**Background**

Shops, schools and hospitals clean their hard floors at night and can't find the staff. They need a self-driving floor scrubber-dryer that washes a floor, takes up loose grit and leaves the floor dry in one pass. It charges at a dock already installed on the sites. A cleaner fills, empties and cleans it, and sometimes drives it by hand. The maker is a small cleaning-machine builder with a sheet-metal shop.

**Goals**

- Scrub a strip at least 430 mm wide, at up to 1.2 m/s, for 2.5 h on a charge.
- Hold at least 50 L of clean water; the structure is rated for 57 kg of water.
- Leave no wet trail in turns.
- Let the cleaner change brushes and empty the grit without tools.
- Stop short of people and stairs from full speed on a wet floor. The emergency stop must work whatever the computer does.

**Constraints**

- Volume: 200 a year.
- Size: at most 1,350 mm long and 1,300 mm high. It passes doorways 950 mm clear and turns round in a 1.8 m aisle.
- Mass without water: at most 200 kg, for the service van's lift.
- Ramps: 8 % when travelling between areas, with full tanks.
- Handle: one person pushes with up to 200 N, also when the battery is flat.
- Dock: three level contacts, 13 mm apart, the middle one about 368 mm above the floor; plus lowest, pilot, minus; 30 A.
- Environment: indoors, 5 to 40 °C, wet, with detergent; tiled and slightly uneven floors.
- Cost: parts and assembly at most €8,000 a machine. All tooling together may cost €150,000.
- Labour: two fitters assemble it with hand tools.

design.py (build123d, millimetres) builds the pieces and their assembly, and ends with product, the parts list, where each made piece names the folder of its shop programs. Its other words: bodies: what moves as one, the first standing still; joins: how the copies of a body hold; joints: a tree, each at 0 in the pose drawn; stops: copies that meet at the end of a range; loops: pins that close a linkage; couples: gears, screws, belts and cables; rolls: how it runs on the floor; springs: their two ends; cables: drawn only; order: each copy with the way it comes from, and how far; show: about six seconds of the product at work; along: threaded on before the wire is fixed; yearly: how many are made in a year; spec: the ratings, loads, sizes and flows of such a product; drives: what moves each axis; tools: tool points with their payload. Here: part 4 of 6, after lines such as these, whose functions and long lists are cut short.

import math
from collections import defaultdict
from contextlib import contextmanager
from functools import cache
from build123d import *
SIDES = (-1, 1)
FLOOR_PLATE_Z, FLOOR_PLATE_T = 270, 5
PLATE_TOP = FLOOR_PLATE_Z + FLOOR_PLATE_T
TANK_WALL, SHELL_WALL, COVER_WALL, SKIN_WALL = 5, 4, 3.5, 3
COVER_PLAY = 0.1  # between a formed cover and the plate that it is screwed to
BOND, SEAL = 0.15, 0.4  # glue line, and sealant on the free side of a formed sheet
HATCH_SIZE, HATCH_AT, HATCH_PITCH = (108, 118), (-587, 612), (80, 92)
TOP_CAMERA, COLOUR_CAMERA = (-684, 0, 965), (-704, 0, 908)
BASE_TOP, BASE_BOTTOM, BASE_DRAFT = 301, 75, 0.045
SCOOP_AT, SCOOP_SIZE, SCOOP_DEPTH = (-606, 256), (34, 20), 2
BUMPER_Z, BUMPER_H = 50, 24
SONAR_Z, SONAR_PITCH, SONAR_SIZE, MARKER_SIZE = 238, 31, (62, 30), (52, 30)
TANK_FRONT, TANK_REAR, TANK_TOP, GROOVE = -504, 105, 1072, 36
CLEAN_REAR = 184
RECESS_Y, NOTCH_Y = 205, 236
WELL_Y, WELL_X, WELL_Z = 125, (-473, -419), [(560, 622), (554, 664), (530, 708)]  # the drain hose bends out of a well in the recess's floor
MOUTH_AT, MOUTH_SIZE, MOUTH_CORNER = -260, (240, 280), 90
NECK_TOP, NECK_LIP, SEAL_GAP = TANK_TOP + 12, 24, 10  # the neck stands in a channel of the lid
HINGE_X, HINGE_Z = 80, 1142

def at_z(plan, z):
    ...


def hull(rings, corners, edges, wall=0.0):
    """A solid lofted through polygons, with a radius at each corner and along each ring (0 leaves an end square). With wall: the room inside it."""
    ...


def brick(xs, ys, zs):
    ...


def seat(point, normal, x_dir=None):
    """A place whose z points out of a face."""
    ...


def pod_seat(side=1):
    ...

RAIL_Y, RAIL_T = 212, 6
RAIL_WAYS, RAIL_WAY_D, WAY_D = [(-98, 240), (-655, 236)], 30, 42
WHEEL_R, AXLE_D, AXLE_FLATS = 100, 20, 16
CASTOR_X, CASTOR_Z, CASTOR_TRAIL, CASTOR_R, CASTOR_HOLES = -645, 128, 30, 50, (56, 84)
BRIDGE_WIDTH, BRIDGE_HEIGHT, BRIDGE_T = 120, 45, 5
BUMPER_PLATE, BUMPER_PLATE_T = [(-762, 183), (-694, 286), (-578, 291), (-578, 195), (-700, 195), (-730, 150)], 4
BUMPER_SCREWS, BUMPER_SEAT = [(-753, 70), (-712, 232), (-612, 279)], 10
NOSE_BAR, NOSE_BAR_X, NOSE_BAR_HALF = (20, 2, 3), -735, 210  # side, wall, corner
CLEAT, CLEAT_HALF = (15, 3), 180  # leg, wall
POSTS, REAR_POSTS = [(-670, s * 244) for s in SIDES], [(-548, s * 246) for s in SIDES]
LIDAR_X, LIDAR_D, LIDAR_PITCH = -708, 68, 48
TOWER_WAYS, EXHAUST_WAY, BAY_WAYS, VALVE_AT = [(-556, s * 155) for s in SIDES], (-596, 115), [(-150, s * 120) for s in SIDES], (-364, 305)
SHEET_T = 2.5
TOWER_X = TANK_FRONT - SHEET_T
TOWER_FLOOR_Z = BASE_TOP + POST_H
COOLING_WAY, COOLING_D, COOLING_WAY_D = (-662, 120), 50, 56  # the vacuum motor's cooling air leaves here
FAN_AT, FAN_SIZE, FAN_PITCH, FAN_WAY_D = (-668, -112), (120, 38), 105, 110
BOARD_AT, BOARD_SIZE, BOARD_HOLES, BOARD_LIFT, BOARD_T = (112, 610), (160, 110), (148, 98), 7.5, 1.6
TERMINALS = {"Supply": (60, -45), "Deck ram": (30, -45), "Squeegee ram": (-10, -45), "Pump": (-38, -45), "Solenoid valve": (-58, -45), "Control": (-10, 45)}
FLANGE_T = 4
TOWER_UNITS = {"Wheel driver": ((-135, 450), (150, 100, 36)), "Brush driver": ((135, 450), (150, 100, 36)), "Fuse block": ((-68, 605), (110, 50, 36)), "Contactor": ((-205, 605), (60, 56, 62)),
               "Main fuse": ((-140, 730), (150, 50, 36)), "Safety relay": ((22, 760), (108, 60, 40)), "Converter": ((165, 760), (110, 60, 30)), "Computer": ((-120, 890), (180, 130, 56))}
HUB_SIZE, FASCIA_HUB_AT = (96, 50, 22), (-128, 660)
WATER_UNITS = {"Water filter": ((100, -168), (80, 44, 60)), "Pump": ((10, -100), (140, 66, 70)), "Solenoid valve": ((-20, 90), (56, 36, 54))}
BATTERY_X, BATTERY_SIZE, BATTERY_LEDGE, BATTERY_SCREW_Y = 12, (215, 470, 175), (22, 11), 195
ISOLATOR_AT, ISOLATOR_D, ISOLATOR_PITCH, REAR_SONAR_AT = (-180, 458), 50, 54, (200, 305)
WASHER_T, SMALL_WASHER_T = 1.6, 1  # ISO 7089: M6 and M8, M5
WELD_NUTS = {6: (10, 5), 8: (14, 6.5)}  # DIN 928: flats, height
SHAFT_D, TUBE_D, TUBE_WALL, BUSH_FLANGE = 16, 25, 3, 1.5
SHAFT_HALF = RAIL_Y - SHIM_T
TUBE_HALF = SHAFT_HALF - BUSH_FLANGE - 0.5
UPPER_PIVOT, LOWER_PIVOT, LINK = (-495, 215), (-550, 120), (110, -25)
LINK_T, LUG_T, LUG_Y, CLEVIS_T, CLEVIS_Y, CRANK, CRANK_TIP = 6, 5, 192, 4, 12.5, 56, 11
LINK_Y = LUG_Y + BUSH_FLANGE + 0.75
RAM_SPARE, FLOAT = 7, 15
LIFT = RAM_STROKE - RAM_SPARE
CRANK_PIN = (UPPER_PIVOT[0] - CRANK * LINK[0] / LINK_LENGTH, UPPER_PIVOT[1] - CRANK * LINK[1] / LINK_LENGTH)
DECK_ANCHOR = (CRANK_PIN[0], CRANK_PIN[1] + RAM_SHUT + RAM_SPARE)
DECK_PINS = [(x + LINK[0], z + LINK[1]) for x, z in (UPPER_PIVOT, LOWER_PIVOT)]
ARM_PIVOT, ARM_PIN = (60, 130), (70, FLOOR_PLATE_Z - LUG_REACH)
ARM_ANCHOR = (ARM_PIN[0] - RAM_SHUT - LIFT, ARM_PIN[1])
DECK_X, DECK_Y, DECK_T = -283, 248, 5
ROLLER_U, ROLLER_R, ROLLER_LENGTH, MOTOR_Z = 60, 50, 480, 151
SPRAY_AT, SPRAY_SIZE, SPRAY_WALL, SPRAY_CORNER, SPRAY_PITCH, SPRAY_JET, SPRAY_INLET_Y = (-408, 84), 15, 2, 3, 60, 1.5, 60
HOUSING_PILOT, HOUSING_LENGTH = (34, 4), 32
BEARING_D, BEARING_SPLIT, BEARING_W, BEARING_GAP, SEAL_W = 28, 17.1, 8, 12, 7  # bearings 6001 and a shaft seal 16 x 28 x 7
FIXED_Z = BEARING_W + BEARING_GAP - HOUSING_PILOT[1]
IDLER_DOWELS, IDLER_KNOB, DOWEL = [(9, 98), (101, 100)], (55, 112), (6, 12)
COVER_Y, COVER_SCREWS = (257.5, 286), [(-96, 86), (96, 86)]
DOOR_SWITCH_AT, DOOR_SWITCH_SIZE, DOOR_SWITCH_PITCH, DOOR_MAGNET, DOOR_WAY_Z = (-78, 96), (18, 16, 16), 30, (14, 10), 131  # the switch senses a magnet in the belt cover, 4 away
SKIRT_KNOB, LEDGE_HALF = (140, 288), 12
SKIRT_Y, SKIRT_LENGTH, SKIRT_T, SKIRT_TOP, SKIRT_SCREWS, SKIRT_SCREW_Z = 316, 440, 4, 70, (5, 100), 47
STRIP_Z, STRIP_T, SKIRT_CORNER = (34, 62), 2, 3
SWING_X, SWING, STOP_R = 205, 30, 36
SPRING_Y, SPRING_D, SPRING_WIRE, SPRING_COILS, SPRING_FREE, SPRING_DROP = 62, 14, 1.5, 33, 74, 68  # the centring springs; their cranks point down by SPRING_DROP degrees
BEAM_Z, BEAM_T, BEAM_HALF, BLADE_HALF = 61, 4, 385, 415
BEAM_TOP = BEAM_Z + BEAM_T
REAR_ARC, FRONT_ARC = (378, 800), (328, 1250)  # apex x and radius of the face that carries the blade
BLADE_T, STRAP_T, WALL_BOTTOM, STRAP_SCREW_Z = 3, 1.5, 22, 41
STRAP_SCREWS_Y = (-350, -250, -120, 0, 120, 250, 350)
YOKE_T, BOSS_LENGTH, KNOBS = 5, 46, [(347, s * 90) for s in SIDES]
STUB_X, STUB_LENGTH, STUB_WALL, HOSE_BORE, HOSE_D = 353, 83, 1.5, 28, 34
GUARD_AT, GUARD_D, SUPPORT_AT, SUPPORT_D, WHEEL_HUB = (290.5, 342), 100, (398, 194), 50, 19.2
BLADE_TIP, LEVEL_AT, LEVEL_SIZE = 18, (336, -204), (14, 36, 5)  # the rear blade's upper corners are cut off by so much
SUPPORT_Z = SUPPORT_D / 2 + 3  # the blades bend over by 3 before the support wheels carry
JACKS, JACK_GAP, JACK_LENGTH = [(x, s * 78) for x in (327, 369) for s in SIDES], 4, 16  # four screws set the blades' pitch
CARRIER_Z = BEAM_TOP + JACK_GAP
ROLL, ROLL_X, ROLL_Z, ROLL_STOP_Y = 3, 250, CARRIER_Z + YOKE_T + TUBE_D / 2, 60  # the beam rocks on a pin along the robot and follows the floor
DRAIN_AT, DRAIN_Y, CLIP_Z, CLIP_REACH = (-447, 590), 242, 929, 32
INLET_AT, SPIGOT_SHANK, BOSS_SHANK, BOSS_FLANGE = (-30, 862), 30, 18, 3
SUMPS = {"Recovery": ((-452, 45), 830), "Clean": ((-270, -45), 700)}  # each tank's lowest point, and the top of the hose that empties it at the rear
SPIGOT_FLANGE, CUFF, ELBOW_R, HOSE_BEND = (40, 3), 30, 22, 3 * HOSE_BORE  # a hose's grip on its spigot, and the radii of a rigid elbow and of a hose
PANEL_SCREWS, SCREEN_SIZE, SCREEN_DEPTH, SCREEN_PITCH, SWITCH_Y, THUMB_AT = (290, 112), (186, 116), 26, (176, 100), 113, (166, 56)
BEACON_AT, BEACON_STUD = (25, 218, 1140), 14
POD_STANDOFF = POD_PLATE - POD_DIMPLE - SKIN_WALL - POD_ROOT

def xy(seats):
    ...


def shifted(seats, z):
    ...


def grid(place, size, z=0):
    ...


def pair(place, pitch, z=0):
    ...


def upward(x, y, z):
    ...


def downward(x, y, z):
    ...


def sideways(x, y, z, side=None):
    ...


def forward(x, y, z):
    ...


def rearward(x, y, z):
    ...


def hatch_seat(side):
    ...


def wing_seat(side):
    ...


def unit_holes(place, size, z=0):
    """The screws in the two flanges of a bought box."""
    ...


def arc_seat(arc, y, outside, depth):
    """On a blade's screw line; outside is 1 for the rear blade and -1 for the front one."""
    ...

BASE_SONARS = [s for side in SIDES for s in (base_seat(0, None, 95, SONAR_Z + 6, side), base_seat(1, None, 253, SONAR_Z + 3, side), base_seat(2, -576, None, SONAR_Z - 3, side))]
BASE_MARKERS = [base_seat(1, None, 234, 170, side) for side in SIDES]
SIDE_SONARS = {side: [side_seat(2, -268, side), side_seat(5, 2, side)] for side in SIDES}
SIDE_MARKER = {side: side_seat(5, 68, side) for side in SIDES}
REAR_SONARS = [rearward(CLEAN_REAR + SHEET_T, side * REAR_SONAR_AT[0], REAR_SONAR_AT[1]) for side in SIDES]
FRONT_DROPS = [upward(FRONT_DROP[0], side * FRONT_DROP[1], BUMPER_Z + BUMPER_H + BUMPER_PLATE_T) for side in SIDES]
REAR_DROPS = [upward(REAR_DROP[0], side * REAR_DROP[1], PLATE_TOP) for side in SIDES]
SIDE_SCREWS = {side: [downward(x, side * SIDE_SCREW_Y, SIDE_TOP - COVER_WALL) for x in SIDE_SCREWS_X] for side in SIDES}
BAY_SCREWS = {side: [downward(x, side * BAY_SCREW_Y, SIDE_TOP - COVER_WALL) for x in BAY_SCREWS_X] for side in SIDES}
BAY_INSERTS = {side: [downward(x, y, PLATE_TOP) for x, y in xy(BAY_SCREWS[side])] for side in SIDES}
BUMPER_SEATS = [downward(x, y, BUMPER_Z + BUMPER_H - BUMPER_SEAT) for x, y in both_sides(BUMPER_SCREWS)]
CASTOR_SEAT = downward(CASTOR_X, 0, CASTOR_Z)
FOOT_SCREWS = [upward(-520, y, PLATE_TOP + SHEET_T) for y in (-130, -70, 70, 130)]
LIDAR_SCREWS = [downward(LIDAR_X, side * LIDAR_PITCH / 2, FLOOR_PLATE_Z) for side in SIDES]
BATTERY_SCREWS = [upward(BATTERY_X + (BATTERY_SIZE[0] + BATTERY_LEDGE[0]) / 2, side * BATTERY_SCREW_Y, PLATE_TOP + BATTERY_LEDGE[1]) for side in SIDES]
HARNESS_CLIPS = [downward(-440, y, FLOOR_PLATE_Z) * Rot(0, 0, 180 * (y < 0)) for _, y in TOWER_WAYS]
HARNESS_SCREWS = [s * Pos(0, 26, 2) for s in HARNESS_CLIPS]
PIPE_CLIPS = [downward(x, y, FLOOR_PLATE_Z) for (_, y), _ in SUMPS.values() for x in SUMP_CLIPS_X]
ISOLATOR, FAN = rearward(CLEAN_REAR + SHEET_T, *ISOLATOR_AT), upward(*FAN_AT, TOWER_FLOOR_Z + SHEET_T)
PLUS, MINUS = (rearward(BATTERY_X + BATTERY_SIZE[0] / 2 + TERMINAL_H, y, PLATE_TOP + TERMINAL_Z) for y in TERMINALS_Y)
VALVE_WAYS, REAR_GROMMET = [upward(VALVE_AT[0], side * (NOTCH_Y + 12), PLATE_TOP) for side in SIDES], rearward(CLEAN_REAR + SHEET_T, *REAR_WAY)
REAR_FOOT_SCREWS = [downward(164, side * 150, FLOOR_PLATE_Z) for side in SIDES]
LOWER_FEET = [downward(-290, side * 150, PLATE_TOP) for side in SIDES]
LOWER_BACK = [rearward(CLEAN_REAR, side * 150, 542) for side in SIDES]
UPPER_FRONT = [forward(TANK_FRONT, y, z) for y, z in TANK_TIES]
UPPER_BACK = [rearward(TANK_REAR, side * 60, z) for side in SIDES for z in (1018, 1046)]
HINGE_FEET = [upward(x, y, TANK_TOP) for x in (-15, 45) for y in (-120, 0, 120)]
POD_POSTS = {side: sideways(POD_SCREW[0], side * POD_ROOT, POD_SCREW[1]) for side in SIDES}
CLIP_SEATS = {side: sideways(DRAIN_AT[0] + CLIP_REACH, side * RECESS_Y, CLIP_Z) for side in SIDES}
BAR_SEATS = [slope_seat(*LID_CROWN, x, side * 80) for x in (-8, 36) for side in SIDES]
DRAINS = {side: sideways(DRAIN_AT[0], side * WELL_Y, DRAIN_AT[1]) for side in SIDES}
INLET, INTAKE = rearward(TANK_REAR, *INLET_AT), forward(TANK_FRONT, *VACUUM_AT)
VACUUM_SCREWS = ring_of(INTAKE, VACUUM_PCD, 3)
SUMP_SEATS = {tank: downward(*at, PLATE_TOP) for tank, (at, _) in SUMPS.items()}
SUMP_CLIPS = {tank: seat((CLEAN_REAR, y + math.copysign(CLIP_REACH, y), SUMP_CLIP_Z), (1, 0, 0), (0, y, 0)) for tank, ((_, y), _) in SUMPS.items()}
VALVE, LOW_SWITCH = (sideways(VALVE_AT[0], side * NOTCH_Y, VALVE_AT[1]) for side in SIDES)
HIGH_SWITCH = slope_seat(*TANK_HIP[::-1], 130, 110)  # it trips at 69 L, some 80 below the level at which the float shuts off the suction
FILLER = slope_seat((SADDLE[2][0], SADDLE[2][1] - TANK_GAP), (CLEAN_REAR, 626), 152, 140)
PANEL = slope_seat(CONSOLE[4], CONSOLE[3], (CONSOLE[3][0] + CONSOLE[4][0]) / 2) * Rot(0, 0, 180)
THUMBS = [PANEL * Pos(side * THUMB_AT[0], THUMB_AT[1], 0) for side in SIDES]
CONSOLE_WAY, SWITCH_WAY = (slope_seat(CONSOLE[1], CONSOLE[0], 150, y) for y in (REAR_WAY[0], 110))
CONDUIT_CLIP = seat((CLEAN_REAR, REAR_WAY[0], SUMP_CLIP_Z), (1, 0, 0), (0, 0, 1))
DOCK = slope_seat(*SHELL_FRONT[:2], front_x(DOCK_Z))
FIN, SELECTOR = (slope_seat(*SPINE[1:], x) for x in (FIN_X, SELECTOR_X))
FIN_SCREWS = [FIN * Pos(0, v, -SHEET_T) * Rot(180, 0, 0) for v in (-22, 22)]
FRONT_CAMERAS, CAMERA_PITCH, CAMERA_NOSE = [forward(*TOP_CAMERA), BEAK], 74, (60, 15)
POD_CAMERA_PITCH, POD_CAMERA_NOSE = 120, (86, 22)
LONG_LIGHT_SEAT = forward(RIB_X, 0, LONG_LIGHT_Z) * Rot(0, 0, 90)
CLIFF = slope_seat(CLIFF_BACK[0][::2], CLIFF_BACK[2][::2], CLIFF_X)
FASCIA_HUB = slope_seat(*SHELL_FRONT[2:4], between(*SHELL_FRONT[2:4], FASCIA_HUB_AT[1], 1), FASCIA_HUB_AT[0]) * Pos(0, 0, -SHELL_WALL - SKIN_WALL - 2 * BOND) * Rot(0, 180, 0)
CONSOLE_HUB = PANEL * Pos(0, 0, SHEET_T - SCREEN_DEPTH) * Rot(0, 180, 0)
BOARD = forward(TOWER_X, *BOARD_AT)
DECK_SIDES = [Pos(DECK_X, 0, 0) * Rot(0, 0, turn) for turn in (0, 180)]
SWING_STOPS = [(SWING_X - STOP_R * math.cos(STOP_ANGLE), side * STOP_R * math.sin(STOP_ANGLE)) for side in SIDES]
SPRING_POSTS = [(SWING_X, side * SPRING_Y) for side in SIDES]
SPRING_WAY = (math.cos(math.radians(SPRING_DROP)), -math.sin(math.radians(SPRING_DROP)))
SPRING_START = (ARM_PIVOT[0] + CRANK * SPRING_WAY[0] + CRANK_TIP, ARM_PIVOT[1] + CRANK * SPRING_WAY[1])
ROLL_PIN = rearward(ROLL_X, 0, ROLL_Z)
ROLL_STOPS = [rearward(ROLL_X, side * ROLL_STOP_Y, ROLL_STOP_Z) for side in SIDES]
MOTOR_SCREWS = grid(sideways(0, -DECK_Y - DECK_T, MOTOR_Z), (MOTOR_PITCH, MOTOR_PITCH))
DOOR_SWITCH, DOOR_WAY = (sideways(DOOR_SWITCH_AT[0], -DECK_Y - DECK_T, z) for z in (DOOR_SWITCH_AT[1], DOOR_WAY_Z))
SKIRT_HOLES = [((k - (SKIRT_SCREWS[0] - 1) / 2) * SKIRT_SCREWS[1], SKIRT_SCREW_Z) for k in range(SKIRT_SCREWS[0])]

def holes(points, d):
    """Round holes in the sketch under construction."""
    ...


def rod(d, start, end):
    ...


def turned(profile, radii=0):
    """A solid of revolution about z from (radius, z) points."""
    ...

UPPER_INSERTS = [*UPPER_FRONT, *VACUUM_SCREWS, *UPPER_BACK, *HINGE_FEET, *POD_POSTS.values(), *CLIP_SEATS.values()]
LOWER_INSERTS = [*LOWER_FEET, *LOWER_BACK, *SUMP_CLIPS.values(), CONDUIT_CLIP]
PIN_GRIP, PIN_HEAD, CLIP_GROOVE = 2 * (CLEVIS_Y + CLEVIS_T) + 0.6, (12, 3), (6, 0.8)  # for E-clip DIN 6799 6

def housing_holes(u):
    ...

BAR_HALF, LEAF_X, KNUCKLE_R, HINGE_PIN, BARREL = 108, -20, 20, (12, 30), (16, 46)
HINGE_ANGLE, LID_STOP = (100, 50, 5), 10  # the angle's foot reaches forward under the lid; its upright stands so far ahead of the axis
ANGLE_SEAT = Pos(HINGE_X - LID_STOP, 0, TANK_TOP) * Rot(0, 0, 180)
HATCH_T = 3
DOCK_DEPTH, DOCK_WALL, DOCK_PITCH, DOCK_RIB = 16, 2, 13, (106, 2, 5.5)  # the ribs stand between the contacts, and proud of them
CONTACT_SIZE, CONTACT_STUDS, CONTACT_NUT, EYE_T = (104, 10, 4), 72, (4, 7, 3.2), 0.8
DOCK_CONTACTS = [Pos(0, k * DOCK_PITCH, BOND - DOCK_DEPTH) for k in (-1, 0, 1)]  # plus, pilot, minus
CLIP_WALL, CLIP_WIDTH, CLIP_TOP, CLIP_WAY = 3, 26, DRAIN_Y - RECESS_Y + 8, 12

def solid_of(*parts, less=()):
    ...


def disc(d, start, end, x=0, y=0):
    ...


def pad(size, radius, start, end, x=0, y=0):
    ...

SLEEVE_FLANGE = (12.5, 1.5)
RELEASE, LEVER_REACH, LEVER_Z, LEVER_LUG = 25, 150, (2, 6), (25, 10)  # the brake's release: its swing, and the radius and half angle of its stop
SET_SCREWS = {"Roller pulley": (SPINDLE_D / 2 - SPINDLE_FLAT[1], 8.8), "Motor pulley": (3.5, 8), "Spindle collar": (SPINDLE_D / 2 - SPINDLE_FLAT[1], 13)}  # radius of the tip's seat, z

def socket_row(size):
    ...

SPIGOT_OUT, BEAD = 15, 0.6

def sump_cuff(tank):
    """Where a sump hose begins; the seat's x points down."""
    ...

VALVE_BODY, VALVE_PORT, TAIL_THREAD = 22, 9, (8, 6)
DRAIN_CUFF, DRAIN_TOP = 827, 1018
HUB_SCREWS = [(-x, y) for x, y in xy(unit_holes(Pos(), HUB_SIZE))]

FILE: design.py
def make_screen():
    body = (SCREEN_SIZE[0] - 24, SCREEN_SIZE[1] - 24)
    threads = [disc(4, -SCREEN_DEPTH - 1, 8 - SCREEN_DEPTH, x, y) for x, y in HUB_SCREWS]
    return solid_of(pad(SCREEN_SIZE, 6, 0, FLANGE_T), pad(body, 4, -SCREEN_DEPTH, 0), less=[pad((154, 86), 2, FLANGE_T - 0.6, 9), *threads, *(disc(4.5, -1, 5, x, y) for x, y in xy(grid(Pos(), SCREEN_PITCH)))])


def make_thumb_switch():
    return solid_of(hull([at_z([(-12, -24), (12, -24), (12, 24), (-12, 24)], 0), at_z([(-11, -21), (11, -21), (11, 21), (-11, 21)], 15)], 6, [0, 4]), disc(6, -6, 0))


def make_charge_socket():
    return solid_of(pad((56, 62), 9, HATCH_T, 7), disc(22, -28, HATCH_T), less=[pad((46, 52), 5, 6, 8), disc(14, -29, -26), brick((-1.5, 1.5), (0, 9), (-29, -26))])


def make_dock_contact():
    return solid_of(pad(CONTACT_SIZE[:2], 2, 0, CONTACT_SIZE[2]), *(disc(4, -12, 0, x) for x, _ in xy(pair(Pos(), CONTACT_STUDS))))


def make_cable_lug():
    return solid_of(disc(8, 0, EYE_T), brick((0, 10), (-3, 3), (0, EYE_T)), rod(6, (8, 0, 3), (18, 0, 3)), less=[disc(4.3, -1, 2)])


def make_lidar():
    r = LIDAR_D / 2
    return solid_of(turned([(0, 0), (r, 0), (r, 28), (r - 4, 29), (r - 7, 48), (r - 3, 49), (r - 3, 60), (0, 60)], [0, 0, 0, 0, 0, 0, 4, 0]), less=[disc(5, -1, 10, 0, side * LIDAR_PITCH / 2) for side in SIDES])


def make_beacon():
    return solid_of(turned([(0, -BEACON_STUD), (11, -BEACON_STUD), (11, 0), (29, 0), (28, 36), (0, 36)], [0, 0, 0, 0, 6, 0]))


def make_relay_board():
    with BuildPart() as board:
        with BuildSketch():
            Rectangle(*BOARD_SIZE)
            holes(xy(grid(Pos(), BOARD_HOLES)), 3.2)
        extrude(amount=BOARD_T)
    return board.part


# ---------------------------------------------------------------- places and order of assembly

PLACES, BODIES, JOINS, SCREW_SIZES = defaultdict(list), defaultdict(list, chassis=[]), [], {}
ORDER, MOVING = [[]], ["chassis"]
ABOVE, BELOW, FRONT, REAR, HERE = (0, 0, 1), (0, 0, -1), (-1, 0, 0), (1, 0, 0), [Pos()]


def copies(piece, shape):
    return [place * shape for place in PLACES[piece]]


def outward(place):
    return tuple(round(v, 4) for v in Plane(place).z_dir)


def placed(piece, places, body=None, join=None):
    """Names the next copies of a piece; join is (kind, the copies that each is joined to)."""
    names = [f"{piece}-{len(PLACES[piece]) + k + 1}" for k in range(len(places))]
    PLACES[piece] += places
    BODIES[body or MOVING[-1]] += names
    JOINS.extend([name, other, join[0]] for name in names for other in (join[1:] if join else ()))
    return names


def step(names, way=None, travel=None, **more):
    ORDER[-1].append({"put": names, **({"from": list(way), "travel": travel} if way else {}), **more})
    return names


def fit(piece, places, way=None, travel=None, body=None, join=None, **more):
    return step(placed(piece, places, body, join), way, travel, **more)


def plug_in(piece, seats, travel, body=None, join=None):
    """Each copy comes in along its seat's z; a negative travel brings it from behind."""
    ways, names = defaultdict(list), placed(piece, seats, body, join)
    for name, place in zip(names, seats):
        ways[tuple(math.copysign(1, travel) * v + 0.0 for v in outward(place))].append(name)
    for way, batch in ways.items():
        step(batch, way, abs(travel))
    return names


def screws(d, length, seats, travel=None):
    name = f"Screw M{d}x{length}"
    SCREW_SIZES[name] = d, length
    return plug_in(name, seats, travel or length + 4)


def sunk_screws(d, length, seats):
    plug_in(f"Sunk screw M{d}x{length}", seats, length + 4)


def screws_on_washers(d, length, seats):
    plug_in(f"Washer M{d}", seats, 4)
    screws(d, length, shifted(seats, WASHER_T))


def nuts(piece, seats, grip, travel=12, body=None, join=None):
    """Nuts on the far side of a grip."""
    plug_in(piece, [s * Pos(0, 0, -grip) * Rot(180, 0, 0) for s in seats], travel, body, join)


def unit(parts, way, travel, **more):
    """The parts of one bought unit, each (piece, place, body), go in together."""
    return step([name for piece, place, body in parts for name in placed(piece, [place], body)], way, travel, **more)


@contextmanager
def bench(name, way=None, travel=None, body=None, **more):
    """What is fitted inside is built aside, and then goes in as one."""
    ORDER.append([])
    MOVING.append(body or MOVING[-1])
    yield
    MOVING.pop()
    steps = ORDER.pop()
    ORDER[-1].append({"group": name, "steps": steps})
    step([f"@{name}"], way, travel, **more)


def on_axis(at):
    return [at[0], 0, at[1]]


def on_pin(at, y=0, along=(1, 0)):
    """On a cross pin through the point (x, z), with x along a direction of the side view."""
    return seat((at[0], y, at[1]), (0, 1, 0), (along[0], 0, along[1]))


def clevis(at, along):
    return [on_pin(at, side * (CLEVIS_Y + CLEVIS_T / 2), along) for side in SIDES]


def pin_joint(at, body, *way_out):
    head = sideways(at[0], -CLEVIS_Y - CLEVIS_T, at[1])
    pin, = fit("Clevis pin", [head], body=body, path=[[0, -42, 0], *(way_out or [[0, 0, -200]])])
    fit("E-clip", shifted([head * Rot(0, 0, 90)], -PIN_GRIP - 0.75), BELOW, 15, body, ("snap", pin))


def pivot_tube(at):
    tube_copy, = fit("Pivot tube", [on_pin(at)])
    return tube_copy


def bushed(at, tube_copy):
    plug_in("Pivot bush", [sideways(at[0], side * TUBE_HALF, at[1]) for side in SIDES], 25, join=("press", tube_copy))
    fit("Pivot shaft", [on_pin(at)], (0, 1, 0), 2 * RAIL_Y + 10, "chassis")


def shaft_screws(at):
    fit("Shim pack", [sideways(at[0], side * SHAFT_HALF, at[1]) * Rot(0, 0, 180 * (side > 0)) for side in SIDES], BELOW, 30)
    screws(8, 20, [sideways(at[0], side * (RAIL_Y + RAIL_T), at[1]) for side in SIDES])


def fit_sonars(seats, cover, wall=COVER_WALL):
    for place in seats:
        body, = shifted([place], COVER_WALL - wall)
        faces = [("Sonar face", s, None) for s in pair(body, SONAR_PITCH)]
        sonar = unit([("Sonar", body, None), *faces], [-v for v in outward(place)], 10)[0]
        JOINS.append([sonar, cover, "glue"])
        plug_in("Sonar bezel", shifted([place], SEAL), 8, join=("glue", sonar))


def fit_drop_sensors(seats, grip):
    plug_in("Drop sensor", seats, 22)
    nuts("Sensor nut", seats, grip, 18)


def fit_inserts(seats, tank):
    plug_in("Tank insert", seats, 20, join=("weld", tank))


def fit_rivet_nuts(seats, moulding):
    plug_in("Rivet nut", seats, 20, join=("crimp", moulding))


def fit_hose_clip(place):
    clip, = plug_in("Hose clip", [place], 20)
    screws(6, 12, shifted([place], CLIP_WALL), 50)
    plug_in("Hole plug", shifted([place], CLIP_TOP), 8, join=("snap", clip))
    return clip


def fit_hose_ends(hose, cuff, top):
    plug_in("Hose clamp", shifted([cuff], CLAMP_AT), -24, join=("clamp", hose))
    plug_in("Drain cap", [top], 36, join=("press", hose))


def fit_in_boss(piece, place, tank):
    plug_in("Tank boss", [place], 14, join=("weld", tank))
    plug_in(piece, shifted([place], BOSS_FLANGE), 24)


def fit_spindle(housing, name):
    """Built on the bench; the housing's z points into the deck. Each bearing is pressed by the ring that is tight, so no force passes its balls."""
    inward, outboard = outward(housing), [-v for v in outward(housing)]

    def bearing(z, way, travel):
        return unit([("Bearing outer ring", housing * Pos(0, 0, z), None), ("Bearing inner ring", housing * Pos(0, 0, z), name)], way, travel)

    case, = fit("Bearing housing", [housing])
    fixed = bearing(FIXED_Z, inward, 20)
    plug_in("Shaft seal", shifted([housing], HOUSING_LENGTH - SEAL_W), 12, join=("press", case))
    spindle, = fit("Roller spindle", [housing * SPINDLE_TURN], inward, 65, name)
    fit("Bearing spacer", shifted([housing], FIXED_Z - BEARING_GAP), outboard, 48, name)
    free = bearing(-HOUSING_PILOT[1], outboard, 36)
    JOINS.extend([[fixed[0], case, "press"], [fixed[1], spindle, "press"], [free[1], spindle, "press"]])


def fit_hub(piece, place, body):
    radius, z = SET_SCREWS[piece]
    plug_in(piece, [place], 35, body)
    plug_in("Set screw", [place * Pos(0, radius + 6, z) * Rot(-90, 0, 0)], 30, body)


NAMES, CLAMP_AT = {-1: "left", 1: "right"}, 13  # a hose clamp sits between the cuff's mouth and the spigot's bead
ROLLERS = ["front roller", "rear roller"]  # driven from the left and from the right
VALVE_TAIL = VALVE * Pos(0, -VALVE_BODY / 2, BOSS_FLANGE + VALVE_PORT) * Rot(90, 0, 0)
SPINDLE_TURN = Rot(0, 0, 180)  # the key reaches the set screws from below

# Screws without a lock nut have a nylon locking patch, which their standard names leave out

# The chassis weldment
fit("Floor plate", HERE)
nuts("Weld nut M8", [upward(x, y, PLATE_TOP) for x, y in POSTS + REAR_POSTS], FLOOR_PLATE_T, join=("weld", "Floor plate-1"))
fit("Battery cleat", [Pos(BATTERY_X - BATTERY_SIZE[0] / 2 - BATTERY_LEDGE[0] - CLEAT[1] - 1, 0, PLATE_TOP + CLEAT[0]) * Rot(180, 0, 0)], ABOVE, 20, join=("weld", "Floor plate-1"))
fit("Rail", [Pos(0, -RAIL_Y, 0), Pos(0, RAIL_Y + RAIL_T, 0)], BELOW, 30, join=("weld", "Floor plate-1"))
with bench("castor bridge", BELOW, 120):
    fit("Castor bridge", [Pos(CASTOR_X, 0, CASTOR_Z)], join=("weld", "Rail-1", "Rail-2"))
    nuts("Weld nut M8", grid(CASTOR_SEAT, CASTOR_HOLES), BRIDGE_T, join=("weld", "Castor bridge-1"))
with bench("bumper plate", BELOW, 40):
    fit("Bumper plate", HERE, join=("weld", "Rail-1", "Rail-2"))
    nuts("Weld nut M6", BUMPER_SEATS, BUMPER_SEAT + BUMPER_PLATE_T, join=("weld", "Bumper plate-1"))
    fit("Bumper back", HERE, BELOW, 25, join=("weld", "Bumper plate-1"))
    fit("Nose bar", [Pos(NOSE_BAR_X, 0, BUMPER_Z + BUMPER_H + BUMPER_PLATE_T + NOSE_BAR[0] / 2)], ABOVE, 25, join=("weld", "Bumper plate-1"))
fit("Ram lug", clevis((ARM_ANCHOR[0] - FLOAT, ARM_ANCHOR[1]), (0, -1)), BELOW, 30, join=("weld", "Floor plate-1"))

# Side covers, battery and tanks
fit_drop_sensors(FRONT_DROPS, BUMPER_PLATE_T)
plug_in("Grommet 16", VALVE_WAYS, 8, join=("press", "Floor plate-1"))
plug_in("Grommet 42", [upward(x, y, PLATE_TOP) for x, y in (*TOWER_WAYS, *BAY_WAYS, EXHAUST_WAY)], 8, join=("press", "Floor plate-1"))
for k, side in enumerate(SIDES, 1):
    plug_in("Grommet 30", [sideways(x, side * (RAIL_Y + RAIL_T), z) for x, z in RAIL_WAYS], 8, join=("press", f"Rail-{k}"))
for side in SIDES:
    with bench(f"{NAMES[side]} side cover", (0, side, 0), 110):
        cover, = fit(f"{NAMES[side].title()} side cover", HERE)
        fit_sonars(SIDE_SONARS[side], cover)
        plug_in("Marker", shifted([SIDE_MARKER[side]], SEAL), 16, join=("glue", cover))
    screws(4, 8, SIDE_SCREWS[side])
    with bench(f"{NAMES[side]} bay cover", (0, side, 0), 70):
        fit_rivet_nuts(BAY_INSERTS[side], *fit(f"{NAMES[side].title()} bay cover", HERE))
    screws_on_washers(6, 20, BAY_SCREWS[side])
fit("Battery", [upward(BATTERY_X, 0, PLATE_TOP)], REAR, 330)
screws(5, 16, BATTERY_SCREWS)
plug_in("Terminal fuse", [PLUS], 10)
screws(8, 16, shifted([PLUS], FLANGE_T))
screws_on_washers(8, 12, [MINUS])
fit_drop_sensors(REAR_DROPS, FLOOR_PLATE_T)
with bench("clean tank", ABOVE, 260):
    fit("Clean tank", HERE)
    fit_inserts(LOWER_INSERTS, "Clean tank-1")
    CLEAN_SPIGOT, = plug_in("Sump elbow", [SUMP_SEATS["Clean"]], 10, join=("weld", "Clean tank-1"))
    fit_in_boss("Ball valve", VALVE, "Clean tank-1")
    plug_in("Valve tail", [VALVE_TAIL], 10)
    fit_in_boss("Level switch", LOW_SWITCH, "Clean tank-1")
    plug_in("Filler cap", [FILLER], 14, join=("snap", "Clean tank-1"))
screws(6, 16, shifted(LOWER_FEET, FLOOR_PLATE_T))
with bench("rear panel", REAR, 50):
    fit("Rear panel", HERE)
    plug_in("Clinch nut M6", [upward(x, y, PLATE_TOP + SHEET_T) for x, y in xy(REAR_FOOT_SCREWS)], 5, join=("press", "Rear panel-1"))
    nuts("Clinch nut M4", grid(ISOLATOR, (ISOLATOR_PITCH, ISOLATOR_PITCH)), SHEET_T, 5, join=("press", "Rear panel-1"))
    CONDUIT_GROMMET, = plug_in("Grommet 30", [REAR_GROMMET], 8, join=("press", "Rear panel-1"))
    plug_in("Isolator", [ISOLATOR], 50)
    screws(4, 10, grid(ISOLATOR, (ISOLATOR_PITCH, ISOLATOR_PITCH), FLANGE_T))
    fit_sonars(REAR_SONARS, "Rear panel-1", SHEET_T)
screws(6, 14, REAR_FOOT_SCREWS)
screws(6, 12, shifted(LOWER_BACK, SHEET_T))
with bench("recovery tank", ABOVE, 450):
    fit("Recovery tank", HERE)
    fit_inserts(UPPER_INSERTS, "Recovery tank-1")
    plug_in("Spigot", [INTAKE], 30, join=("weld", "Recovery tank-1"))
    plug_in("Inlet spigot", [INLET], 30, join=("weld", "Recovery tank-1"))
    FLANK_SPIGOTS = plug_in("Drain spigot", list(DRAINS.values()), DRAIN_Y - WELL_Y, join=("weld", "Recovery tank-1"))
    RECOVERY_SPIGOT, = plug_in("Sump elbow", [SUMP_SEATS["Recovery"]], 10, join=("weld", "Recovery tank-1"))
    fit_in_boss("Level switch", HIGH_SWITCH, "Recovery tank-1")
    fit("Float cage", [INTAKE], join=("snap", "Spigot-1"), path=[[200, 0, 0], [0, -100, 0], [0, 0, 400]])
    fit("Debris basket", [INLET], join=("snap", "Inlet spigot-1"), path=[[-280, 0, 0], [0, 0, 350]])
    plug_in("Lid seal", [upward(MOUTH_AT, 0, NECK_TOP)], 16, join=("snap", "Recovery tank-1"))

# The tower and what it carries
DECK_RAM, ARM_RAM = seat(on_axis(DECK_ANCHOR), BELOW, FRONT), seat(on_axis(ARM_ANCHOR), REAR, BELOW)
with bench("tower", path=[[-SPIGOT_OUT - 1, 0, 0], [0, 0, 850]]):
    fit("Tower", HERE)
    plug_in("Weld nut M8", FOOT_SCREWS, 10, join=("weld", "Tower-1"))
    fit("Tower floor", HERE, FRONT, 60, join=("weld", "Tower-1"))
    fit("Ram lug", clevis(DECK_ANCHOR, (-1, 0)), FRONT, 30, join=("weld", "Tower-1", "Tower floor-1"))
    plug_in("Grommet 42", [upward(x, y, TOWER_FLOOR_Z + SHEET_T) for x, y in (*TOWER_WAYS, EXHAUST_WAY)], 8, join=("press", "Tower floor-1"))
    plug_in("Stud M4", [s for at, size in TOWER_UNITS.values() for s in unit_holes(forward(TANK_FRONT, *at), size)], -14, join=("press", "Tower-1"))
    plug_in("Stud M4", grid(FAN, (FAN_PITCH, FAN_PITCH), -SHEET_T), -14, join=("press", "Tower floor-1"))
    plug_in(f"Grommet {COOLING_WAY_D}", [upward(*COOLING_WAY, TOWER_FLOOR_Z + SHEET_T)], 8, join=("press", "Tower floor-1"))
    fit("Roof seal", HERE, FRONT, 10, join=("glue", "Tower-1"))
    nuts("Clinch nut M4", [s for side in SIDES for s in grid(hatch_seat(side), HATCH_PITCH)], SHELL_WALL + 0.05 + SHEET_T, 30, join=("press", "Tower-1"))
    plug_in("Board standoff", grid(BOARD, BOARD_HOLES, -SHEET_T), -14, join=("press", "Tower-1"))
    unit([("Ram case", DECK_RAM, "deck ram"), ("Ram rod", DECK_RAM * Pos(0, 0, RAM_SPARE), "deck rod")], BELOW, 160)
    pin_joint(DECK_ANCHOR, "deck ram", [0, 0, 60])
screws(8, 16, [downward(x, y, FLOOR_PLATE_Z) for x, y in xy(FOOT_SCREWS)])
screws(6, 12, shifted(UPPER_FRONT, SHEET_T))
fit("Lidar", [upward(LIDAR_X, 0, PLATE_TOP)], ABOVE, 70)
screws(5, 12, LIDAR_SCREWS)
for name, (at, size) in TOWER_UNITS.items():
    plug_in(name, [forward(TOWER_X, *at)], 20)
    plug_in("Lock nut M4", unit_holes(forward(TOWER_X, *at), size, FLANGE_T), 10)
plug_in("Relay board", shifted([BOARD], BOARD_LIFT), 20)
screws(3, 6, grid(BOARD, BOARD_HOLES, BOARD_LIFT + BOARD_T))
plug_in("Motor gasket", shifted([INTAKE], 3), 16)
plug_in("Vacuum motor", shifted([INTAKE], SHEET_T), 30)
screws(6, 16, shifted(VACUUM_SCREWS, SHEET_T + FLANGE_T))
plug_in("Fan", [FAN], 20)
plug_in("Lock nut M4", grid(FAN, (FAN_PITCH, FAN_PITCH), FLANGE_T), 10)

# Under the plate: water units, castor, bumper and the three lift arms
for name, (at, size) in WATER_UNITS.items():
    plug_in(name, [downward(*at, FLOOR_PLATE_Z)], 20)
    screws(4, 8, unit_holes(downward(*at, FLOOR_PLATE_Z), size, FLANGE_T))
plug_in("Harness clip", HARNESS_CLIPS, 10)
screws(4, 6, HARNESS_SCREWS)
HOSE_HANGERS = plug_in("Pipe clip", PIPE_CLIPS, 10)
screws(4, 8, shifted(PIPE_CLIPS, FLANGE_T), 40)
CASTOR_AXLE = (CASTOR_X + CASTOR_TRAIL, CASTOR_R)
unit([("Castor plate", CASTOR_SEAT, None), ("Castor fork", CASTOR_SEAT, "castor"), ("Castor wheels", on_pin(CASTOR_AXLE), "castor wheels")], BELOW, 30)
screws(8, 16, grid(CASTOR_SEAT, CASTOR_HOLES, 4))
with bench("bumper", BELOW, 40):
    fit("Bumper", HERE)
    fit("Safety edge", HERE, BELOW, 22, join=("glue", "Bumper-1"))
plug_in("Bumper sleeve", BUMPER_SEATS, 24)
screws(6, 20, shifted(BUMPER_SEATS, SLEEVE_FLANGE[1] - 1))
unit([("Ram case", ARM_RAM, "squeegee ram"), ("Ram rod", ARM_RAM * Pos(0, 0, LIFT), "squeegee rod")], BELOW, 200)
pin_joint(ARM_ANCHOR, "squeegee ram")
for body, at in (("deck arm", UPPER_PIVOT), ("deck stay", LOWER_PIVOT)):
    with bench(body, BELOW, 250, body):
        spar = pivot_tube(at)
        for side in SIDES:
            if body == "deck arm":
                fit("Crank", [clevis(at, (-LINK[0], -LINK[1]))[side > 0]], (0, side, 0), TUBE_HALF, join=("weld", spar))
            link, = fit("Deck link", [on_pin(at, side * (LINK_Y + LINK_T / 2), LINK)], (0, side, 0), 20, join=("weld", spar))
            plug_in("Link bush", [sideways(at[0] + LINK[0], side * LINK_Y, at[1] + LINK[1], -side)], 10, join=("press", link))
        bushed(at, spar)
    shaft_screws(at)
    if body == "deck arm":
        pin_joint(CRANK_PIN, body)
YOKE_TOP = BEAM_TOP + YOKE_T
BOSS_Z = YOKE_TOP + BUSH_FLANGE + 0.5
with bench("squeegee arm", BELOW, 250, "squeegee arm"):
    spar = pivot_tube(ARM_PIVOT)
    for side in SIDES:
        fit("Arm cheek", [Pos(0, side * (CLEVIS_Y + CLEVIS_T / 2), 0)], (0, side, 0), TUBE_HALF, join=("weld", spar))
        fit("Crank", [on_pin(ARM_PIVOT, side * (SPRING_Y - 6), SPRING_WAY)], (0, side, 0), TUBE_HALF, join=("weld", spar))
    fit("Swing boss", [Pos(SWING_X - TUBE_D, 0, BOSS_Z)], REAR, 60, join=("weld", "Arm cheek-1", "Arm cheek-2"))  # it backs the cheeks where the stops meet them, and is open to drain
    fit("Swing boss", [Pos(SWING_X, 0, BOSS_Z)], REAR, 30, join=("weld", "Arm cheek-1", "Arm cheek-2"))
    plug_in("Pivot bush", [downward(SWING_X, 0, BOSS_Z), upward(SWING_X, 0, BOSS_Z + BOSS_LENGTH)], 25, join=("press", "Swing boss-2"))
    bushed(ARM_PIVOT, spar)
    with bench("yoke", BELOW, 30, "squeegee"):
        fit("Yoke", HERE)
        for piece, places in (("Swing stop", SWING_STOPS), ("Spring post", SPRING_POSTS)):
            plug_in(piece, [upward(x, y, YOKE_TOP) for x, y in places], 20)
            nuts("Lock nut M8", [upward(x, y, YOKE_TOP) for x, y in places], YOKE_T)
        plug_in("Roll stop", ROLL_STOPS, 20)
        nuts("Lock nut M8", ROLL_STOPS, YOKE_T)
        with bench("beam carrier", REAR, 20, "beam"):
            fit("Beam carrier", HERE)
            boss, = fit("Swing boss", shifted([ROLL_PIN], BOSS_Z - YOKE_TOP), ABOVE, 20, join=("weld", "Beam carrier-1"))
            plug_in("Pivot bush", [forward(ROLL_X + BOSS_Z - YOKE_TOP, 0, ROLL_Z), *shifted([ROLL_PIN], BOSS_Z - YOKE_TOP + BOSS_LENGTH)], 25, join=("press", boss))
            plug_in("Pitch screw", [upward(x, y, BEAM_TOP + JACK_LENGTH) for x, y in JACKS], 14)
            plug_in("Thin nut M6", [upward(x, y, CARRIER_Z + YOKE_T) for x, y in JACKS], 10)
        plug_in("Swing pin", [ROLL_PIN], 75)
        nuts("Lock nut M12", [ROLL_PIN], YOKE_T, 16)
    fit("Swing pin", [upward(SWING_X, 0, YOKE_TOP)], ABOVE, 75, "squeegee")
    nuts("Lock nut M12", [upward(SWING_X, 0, YOKE_TOP)], YOKE_T, 16, "squeegee")
    for side in SIDES:
        fit("Centring spring", [rearward(SPRING_START[0], side * SPRING_Y, SPRING_START[1])], (0, side, 0), 30)
shaft_screws(ARM_PIVOT)
pin_joint(ARM_PIN, "squeegee arm", [0, 0, -45], [150, 0, 0])

# Drive wheels
AXLES = {side: sideways(0, side * (RAIL_Y + RAIL_T), WHEEL_R) for side in SIDES}
for side, axle in AXLES.items():
    release = axle if side > 0 else axle * Pos(0, 0, sum(LEVER_Z)) * Rot(180, 0, 0)
    unit([("Hub stator", axle, None), ("Brake lever", release, f"{NAMES[side]} brake release"), ("Hub rotor", axle, f"{NAMES[side]} wheel"), ("Tyre", axle, f"{NAMES[side]} wheel")], (0, side, 0), 100)
    plug_in("Axle nut", shifted([axle], -RAIL_T - 10), -20)

# The brush deck
with bench("deck", BELOW, 230, "deck"):
    fit("Deck roof", HERE)
    fit("Hopper guide", HERE, BELOW, 20, join=("weld", "Deck roof-1"))
    cheeks = [fit(f"{NAMES[side].title()} deck side", [flank], (0, side, 0), 20, join=("weld", "Deck roof-1", "Hopper guide-1"))[0] for flank, side in zip(DECK_SIDES, SIDES)]
    for flank, side, cheek in zip(DECK_SIDES, SIDES, cheeks):
        ledges = [flank * Pos(end * SKIRT_KNOB[0], -DECK_Y - DECK_T, SKIRT_TOP - SHEET_T - DECK_T / 2) * turn for end, turn in zip(SIDES, (Rot(0, 0, 180), Rot(180, 0, 0)))]
        fit("Skirt ledge", ledges, (0, side, 0), 20, join=("weld", cheek))
        plug_in("Dowel", [flank * sideways(u, -DECK_Y, z) for u, z in IDLER_DOWELS], 10, join=("press", cheek))
    fit("Spray bar", [Pos(SPRAY_AT[0], 0, SPRAY_AT[1])], BELOW, 80, join=("weld", *cheeks))
    plug_in("Hose tail", [forward(SPRAY_AT[0] - SPRAY_SIZE / 2, SPRAY_INLET_Y, SPRAY_AT[1])], 10, join=("weld", "Spray bar-1"))
    fit("Deck cowl", HERE, FRONT, 120, join=("weld", *cheeks))
    fit("Deck lug", [Pos(0, side * (LUG_Y - LUG_T / 2), 0) for side in SIDES], FRONT, 110, join=("weld", "Deck cowl-1"))
    screws(8, 6, [sideways(SPRAY_AT[0], side * (DECK_Y + DECK_T), SPRAY_AT[1]) for side in SIDES])
    for flank, roller, cheek in zip(DECK_SIDES, ROLLERS, cheeks):
        housing, motor = flank * seat((-ROLLER_U, -DECK_Y, ROLLER_R), (0, 1, 0), (-1, 0, 0)), flank * sideways(0, -DECK_Y, MOTOR_Z)
        inward = Vector(outward(housing))
        with bench(f"{roller} drive", path=[list(inward * 40), [0, 0, -100]]):
            fit_spindle(housing, roller)
        screws(5, 12, [flank * sideways(u, -DECK_Y - DECK_T, z) for u, z in housing_holes(-ROLLER_U)])
        unit([("Brush motor", motor, None), ("Motor shaft", motor, f"{roller} motor")], None, None, path=[list(inward * 30), [0, 0, 110]])
        plug_in("Washer M5", [flank * s for s in MOTOR_SCREWS], 4)
        screws(5, 14, [flank * s for s in shifted(MOTOR_SCREWS, SMALL_WASHER_T)])
        plug_in("Grommet 10", [flank * DOOR_WAY], 8, join=("press", cheek))
        plug_in("Door switch", [flank * DOOR_SWITCH], 10)
        screws(4, 8, pair(flank * DOOR_SWITCH, DOOR_SWITCH_PITCH, FLANGE_T))
        fit_hub("Roller pulley", housing * SPINDLE_TURN * Rot(0, 180, 0), roller)
        fit_hub("Motor pulley", motor, f"{roller} motor")
        fit("Belt", [flank * seat((-ROLLER_U, -DECK_Y, ROLLER_R), (0, -1, 0), (ROLLER_U, 0, MOTOR_Z - ROLLER_R))], in_place="wound")  # it goes on with the motor slid in
    for flank, roller in zip(DECK_SIDES, ROLLERS[::-1]):
        housing = flank * seat((ROLLER_U, -DECK_Y - DECK_T, ROLLER_R), (0, 1, 0), (-1, 0, 0))
        way = [-v for v in outward(housing)]
        fit("Roller brush", [flank * seat((ROLLER_U, -DECK_T / 2, ROLLER_R), (0, 1, 0), (-1, 0, 0))], way, ROLLER_LENGTH + 30, roller)
        with bench(f"{roller} idler", way, 60):
            fit_spindle(housing, roller)
            fit("Idler plate", [flank], way, 35)
            screws(5, 12, [flank * sideways(u, -DECK_Y - 2 * DECK_T, z) for u, z in housing_holes(ROLLER_U)])
            fit_hub("Spindle collar", housing * SPINDLE_TURN * Rot(0, 180, 0), roller)
        plug_in("Idler knob", [flank * sideways(IDLER_KNOB[0], -DECK_Y - 2 * DECK_T, IDLER_KNOB[1])], 14)
DECK_PIN_SEATS = [sideways(x, side * LUG_Y, z) for x, z in DECK_PINS for side in SIDES]
plug_in("Deck pin", DECK_PIN_SEATS, 26, "deck")
for k, pin in enumerate(DECK_PIN_SEATS):
    side = SIDES[k % 2]
    fit("Lock nut M8", [pin * Pos(0, 0, -LUG_T) * Rot(180, 0, 0)], body="deck", path=[[0, -side * 14, 0], *([[45, 0, 0], [0, side * 200, 0]] if k < 2 else [[-30, 0, 0], [0, 0, -120]])])
fit("Hopper", HERE, (0, -1, 0), 2 * DECK_Y + 90, "deck", ("rests", "Hopper guide-1"))
for flank, side in zip(DECK_SIDES, SIDES):
    with bench(f"{NAMES[side]} skirt", (0, side, 0), 70, "deck"):
        fit("Skirt carrier", [flank])
        fit("Skirt", [flank], (0, side, 0), 10)
        fit("Skirt strip", [flank], (0, side, 0), 10)
        heads = [flank * sideways(u, -SKIRT_Y - SKIRT_T - STRIP_T, z) for u, z in SKIRT_HOLES]
        screws(5, 16, heads)
        nuts("Lock nut M5", heads, STRIP_T + SKIRT_T + SHEET_T)
        cover, = fit("Belt cover", [flank], (0, -side, 0), 20)
        plug_in("Door magnet", [flank * sideways(DOOR_SWITCH_AT[0], COVER_PLAY + SKIN_WALL + BOND - COVER_Y[1], DOOR_SWITCH_AT[1], 1)], 30, join=("glue", cover))
        heads = [flank * sideways(u, -COVER_Y[1] - SHEET_T, z) for u, z in COVER_SCREWS]
        screws(5, 12, heads)
        nuts("Lock nut M5", heads, SHEET_T + COVER_PLAY + SKIN_WALL)
    plug_in("Thumb knob", [flank * upward(end * SKIRT_KNOB[0], -SKIRT_KNOB[1], SKIRT_TOP) for end in SIDES], 12, "deck")

# The squeegee
GUARD_SEATS = {side: upward(GUARD_AT[0], side * GUARD_AT[1], BEAM_TOP + WELD_NUTS[8][1]) for side in SIDES}
SUPPORT_SEATS = {side: sideways(SUPPORT_AT[0], side * (SUPPORT_AT[1] + WASHER_T), SUPPORT_Z) for side in SIDES}

with bench("squeegee", REAR, 150, "beam"):
    fit("Beam plate", HERE)
    nuts("Stainless weld nut M6", [upward(x, y, BEAM_TOP) for x, y in KNOBS], BEAM_T, join=("weld", "Beam plate-1"))
    plug_in("Stainless weld nut M8", shifted(GUARD_SEATS.values(), -WELD_NUTS[8][1]), 10, join=("weld", "Beam plate-1"))
    fit("Suction stub", [Pos(STUB_X, 0, WALL_BOTTOM)], ABOVE, 50, join=("weld", "Beam plate-1"))
    for wall in ("Rear wall", "Front wall"):
        fit(wall, HERE, BELOW, 45, join=("weld", "Beam plate-1"))
    fit("Channel plate", HERE, BELOW, 10, join=("weld", "Rear wall-1", "Front wall-1", "Suction stub-1"))
    for end, arc, outside in (("Rear", REAR_ARC, 1), ("Front", FRONT_ARC, -1)):
        fit(f"{end} blade", HERE, BELOW, 65)
        fit(f"{end} strap", HERE, BELOW, 65)
        screws(4, 10, [arc_seat(arc, y, outside, BLADE_T + STRAP_T) for y in STRAP_SCREWS_Y])
    plug_in("Spirit level", [upward(*LEVEL_AT, BEAM_TOP)], 10, join=("glue", "Beam plate-1"))
    plug_in("Washer M8", shifted(SUPPORT_SEATS.values(), -WASHER_T), 4)
    for piece, seats in (("Guard wheel", GUARD_SEATS), ("Support wheel", SUPPORT_SEATS)):
        for side, place in seats.items():
            plug_in(piece, shifted([place], 0.4), 20, f"{NAMES[side]} {piece.lower()}")
            plug_in("Wheel pin", [place], 42)
    nuts("Washer M8", SUPPORT_SEATS.values(), WASHER_T + BEAM_T)
    nuts("Thin nut M8", SUPPORT_SEATS.values(), 2 * WASHER_T + BEAM_T)
plug_in("Squeegee knob", [upward(x, y, CARRIER_Z + YOKE_T) for x, y in KNOBS], 24, "beam")

# Lid, console, pods and hoses
with bench("hinge base", ABOVE, 20):
    fit("Hinge angle", [ANGLE_SEAT])
    fit("Hinge block", [Pos(HINGE_X, side * (BAR_HALF + 2 + BARREL[1] / 2), HINGE_Z) for side in SIDES], REAR, 30, join=("weld", "Hinge angle-1"))
sunk_screws(6, 16, shifted(HINGE_FEET, HINGE_ANGLE[2]))
with bench("lid", ABOVE, 100, "lid"):
    fit("Lid", HERE)
    fit_rivet_nuts(BAR_SEATS, "Lid-1")
    fit("Hinge bar", HERE, ABOVE, 30)
    screws(6, 16, shifted(BAR_SEATS, 5))
for k, side in enumerate(SIDES, 1):
    knuckle = sideways(HINGE_X, side * BAR_HALF, HINGE_Z)
    barrel, shaft = unit([("Hinge barrel", knuckle, None), ("Hinge shaft", knuckle, "lid")], (0, side, 0), 75)
    JOINS += [[barrel, f"Hinge block-{k}", "press"], [shaft, "Hinge bar-1", "press"]]
plug_in("Conduit clip", [CONDUIT_CLIP], 10)
screws(6, 14, shifted([CONDUIT_CLIP], FLANGE_T), 50)
with bench("console", REAR, 60):
    fit("Console", HERE)
    plug_in("Grommet 10", [SWITCH_WAY], 8, join=("press", "Console-1"))
    fit("Conduit", HERE, outward(CONSOLE_WAY), 20, join=("snap", "Conduit clip-1"))
    JOINS.append(["Conduit-1", CONDUIT_GROMMET, "press"])
    fit("Gland nut", [CONSOLE_WAY * Pos(0, 0, -TANK_WALL) * Rot(180, 0, 0)], path=[[-20 * v for v in outward(CONSOLE_WAY)], [32, -8, 48], [150 * v for v in outward(PANEL)]])
    fit_rivet_nuts(grid(PANEL, PANEL_SCREWS), "Console-1")
screws_on_washers(6, 16, shifted(UPPER_BACK, TANK_WALL))
STOP_SEAT, KEY_SEAT = pair(PANEL, 2 * SWITCH_Y, SHEET_T)
with bench("console panel", outward(PANEL), 60):
    fit("Console panel", HERE)
    plug_in("Clinch nut M4", grid(PANEL * Rot(180, 0, 0), SCREEN_PITCH), 5, join=("press", "Console panel-1"))
    plug_in("Screen", shifted([PANEL], SHEET_T), 32)
    screws(4, 10, grid(PANEL, SCREEN_PITCH, SHEET_T + FLANGE_T))
    plug_in("Console hub", [CONSOLE_HUB], 10)
    screws(4, 10, unit_holes(CONSOLE_HUB, HUB_SIZE, FLANGE_T))
    plug_in("Stop button", [STOP_SEAT], 28)
    plug_in("Key switch", [KEY_SEAT], 28)
    plug_in("Panel nut", shifted([STOP_SEAT, KEY_SEAT], -SHEET_T - 5), -22)
    plug_in("Thumb switch", shifted(THUMBS, SHEET_T), 10)
    nuts("Thin nut M6", THUMBS, 0)
screws(6, 12, grid(PANEL, PANEL_SCREWS, SHEET_T))
for side in SIDES:
    plug_in("Pod standoff", [POD_POSTS[side]], 15)
    with bench(f"{NAMES[side]} pod", (0, side, 0), 110):
        cap, = fit(f"{NAMES[side].title()} pod", HERE)
        plug_in("Pod camera", [pod_seat(side)], -10)
        plug_in("Pod window", shifted([pod_seat(side)], BOND), 10, join=("glue", cap))
        screws(3, 10, pair(pod_seat(side), POD_CAMERA_PITCH, BOND + 2))
        if side > 0:
            with bench("beacon", ABOVE, 70):
                fit("Beacon foot", HERE, join=("glue", cap))
                plug_in("Beacon", [upward(*BEACON_AT)], BEACON_STUD + 4)
                plug_in("Panel nut", shifted([upward(*BEACON_AT)], -SHEET_T - 5), -60)
    screws_on_washers(6, 14, shifted([POD_POSTS[side]], POD_STANDOFF + SKIN_WALL))
    clip = fit_hose_clip(CLIP_SEATS[side])
    with bench(f"{NAMES[side]} drain", (0, side, 0), 180):
        hose, = fit("Drain hose", [DRAINS[side] * Rot(0, 0, 180 * (side > 0))], join=("snap", clip))
        fit_hose_ends(hose, DRAINS[side] * Pos(0, 0, SPIGOT_FLANGE[1]) * Rot(0, 0, -90 * side), upward(DRAIN_AT[0], side * DRAIN_Y, DRAIN_TOP))
    JOINS.append([hose, FLANK_SPIGOTS[side > 0], "press"])
for k, (tank, spigot) in enumerate(zip(SUMPS, (RECOVERY_SPIGOT, CLEAN_SPIGOT))):
    (_, y), top = SUMPS[tank]
    fit_hose_clip(SUMP_CLIPS[tank])
    with bench(f"{tank.lower()} sump", path=[[0, 0, -1], [CUFF + 4, 0, 0], [0, 0, -25], [720, 0, 0]]):  # the cuff goes on its elbow, and then the hose is pressed up into its clips
        hose, = fit(f"{tank} sump hose", HERE, join=("snap", *HOSE_HANGERS[2 * k:2 * k + 2]))
        fit_hose_ends(hose, sump_cuff(tank), upward(CLEAN_REAR + DRAIN_Y - RECESS_Y, y, top))
    JOINS.append([hose, spigot, "press"])
with bench("suction hose", REAR, 45):
    fit("Suction hose", HERE, join=("press", "Inlet spigot-1"))
    plug_in("Hose clamp", shifted([INLET * Rot(0, 0, 180)], SPIGOT_FLANGE[1] + CLAMP_AT), -24, join=("clamp", "Suction hose-1"))

# The base cover goes on under the finished tower, and comes off again by four screws
for side in SIDES:
    fit("Post", [Pos(x, y, PLATE_TOP) for x, y in POSTS + REAR_POSTS if y * side > 0], (0, side, 0), 70)
with bench("base cover", path=[[0, 0, SCOOP_DEPTH + 1], [-340, 0, 0]]):
    fit("Base cover", HERE)
    fit_sonars(BASE_SONARS, "Base cover-1")
    plug_in("Marker", shifted(BASE_MARKERS, SEAL), 16, join=("glue", "Base cover-1"))
plug_in("Washer M8", [upward(x, y, BASE_TOP) for x, y in REAR_POSTS], 30)
screws(8, 40, [upward(x, y, BASE_TOP + WASHER_T) for x, y in REAR_POSTS], 70)
fit("Post", [Pos(x, y, BASE_TOP) for x, y in POSTS], FRONT, 110)
plug_in("Post bolt", [upward(x, y, TOWER_FLOOR_Z + SHEET_T) for x, y in POSTS], 66)

# The front shell with its sensors
BLIND_STUDS, LEAD_STUDS = zip(*(pair(DOCK * s, CONTACT_STUDS) for s in DOCK_CONTACTS))
DOCK_LUGS = [s * Pos(0, 0, -DOCK_WALL - CONTACT_NUT[2]) * Rot(0, 180, 0) for s in LEAD_STUDS]  # each is clamped between two nuts, and not against the plastic
with bench("front shell", FRONT, 320):
    fit("Fascia", HERE)
    plug_in("Long light", [LONG_LIGHT_SEAT], -10, join=("glue", "Fascia-1"))
    plug_in("Short light", [wing_seat(side) for side in SIDES], -10, join=("glue", "Fascia-1"))
    plug_in("Cliff sensor", [CLIFF], -10, join=("glue", "Fascia-1"))
    plug_in("Fascia hub", [FASCIA_HUB], 10, join=("glue", "Fascia-1"))
    with bench("sensor stack", FRONT, 240):
        fit("Sensor stack", HERE, join=("glue", "Fascia-1"))
        for place in FRONT_CAMERAS:
            plug_in("Depth camera", [place], -8)
            screws(3, 8, pair(place, CAMERA_PITCH))
        plug_in("Colour camera", [forward(*COLOUR_CAMERA)], -8, join=("glue", "Sensor stack-1"))
        plug_in("Antenna", [FIN], 10)
        screws(4, 8, FIN_SCREWS)
        plug_in("Selector", [SELECTOR], 28)
        plug_in("Panel nut", shifted([SELECTOR], -SHEET_T - 5), -22)
    fit("Front shell", HERE, FRONT, 280, join=("glue", "Fascia-1"))
    plug_in("Dock insert", [DOCK], 24, join=("glue", "Front shell-1"))
    plug_in("Dock contact", [DOCK * s for s in DOCK_CONTACTS], 32)
    nuts("Lock nut M4", BLIND_STUDS, DOCK_WALL)
    nuts("Contact nut", LEAD_STUDS, DOCK_WALL)
    plug_in("Cable lug", DOCK_LUGS, 10)
    plug_in("Lock nut M4", shifted(DOCK_LUGS, EYE_T), 10)
for side in SIDES:
    with bench(f"{NAMES[side]} hatch", outward(hatch_seat(side)), 36):
        fit("Hatch", [hatch_seat(side)])
        plug_in("Charge socket", [hatch_seat(side)], 36)
        plug_in("Panel nut", shifted([hatch_seat(side)], -5), -30)
    screws(4, 12, grid(hatch_seat(side), HATCH_PITCH, 2))


# ---------------------------------------------------------------- harness and hoses

CABLES = []  # the ties that hold the harness between its clips and grommets are left off
UNITS = {**{name: (forward(TOWER_X, *at), size) for name, (at, size) in TOWER_UNITS.items()}, "Fascia hub": (FASCIA_HUB, HUB_SIZE), "Console hub": (CONSOLE_HUB, HUB_SIZE)}
BUNDLE_R, CORE_R, BUNDLE_Z, BAY_X = 12, 3, FLOOR_PLATE_Z - 20, BAY_WAYS[0][0]
RED, GREY = "red rubber", "#55585c rubber"


def run(d, *corners, finish="black rubber"):
    """A cable along straight legs with rounded corners; a corner is a point or a place, or (point, body)."""
    stops = [(c[0], c[1]) if isinstance(c, tuple) and len(c) == 2 else (c, "chassis") for c in corners]
    points = [p.position if isinstance(p, Location) else Vector(*p) for p, _ in stops]
    legs = [b - a for a, b in zip(points, points[1:])]
    cuts = [0, *(d * max(3.2 * math.tan(math.radians(a.get_angle(b)) / 2), 1.2) for a, b in zip(legs, legs[1:])), 0]
    through = []
    for k, leg in enumerate(legs):
        way, spare = leg.normalized(), leg.length - cuts[k] - cuts[k + 1]
        ends = [(k, cuts[k]), (k + 1, leg.length - cuts[k + 1])] if spare > 2 else [(k, leg.length * cuts[k] / (cuts[k] + cuts[k + 1]))]
        through += [[stops[n][1], [round(v, 1) for v in points[k] + way * s], [round(v, 3) for v in way]] for n, s in ends]
    CABLES.append({"d": d, "finish": finish, "through": through})


def socket(name, k, lead=30, end=-1):
    """The last leg into the k-th socket below (or above) a unit."""
    place, size = UNITS[name]
    return [place * Pos(socket_row(size)[k], end * (size[1] / 2 + v), 14) for v in (lead, -2)]


def plug(name, k, lead=30, end=-1):
    return socket(name, k, lead, end)[::-1]


def in_series(k, side, lead, end=-1):
    """A left and a right switch share one input of the safety relay."""
    return [place * Pos(-3 * side, 0, 0) for place in socket("Safety relay", k, lead, end)]


def terminal(name):
    u, v = TERMINALS[name]
    return [BOARD * Pos(u, v + math.copysign(lead, v), BOARD_LIFT + BOARD_T + z) for lead, z in ((52, 32), (26, 4), (0, 4))]


def tower_way(side, angle, z, r=BUNDLE_R):
    """A place round the bore of a tower way; the angle runs from the rear to the outside."""
    x, y = TOWER_WAYS[side > 0]
    return x + r * math.cos(math.radians(angle)), y + side * r * math.sin(math.radians(angle)), z


def riser(side, angle, top, r=BUNDLE_R):
    """Forward through the clip under the floor plate, and up through a tower way."""
    x, y, z = tower_way(side, angle, BUNDLE_Z + r * math.cos(math.radians(angle)), r)
    return [(-400, y, z), (x, y, z), (x, y, top)]


def bay(y):
    """Over the battery's front edge, and down through a bay way."""
    return [(-88, y, 461), (-122, y, 442), (-142, y, 380), (BAY_X, y, 300), (BAY_X, y, 244)]
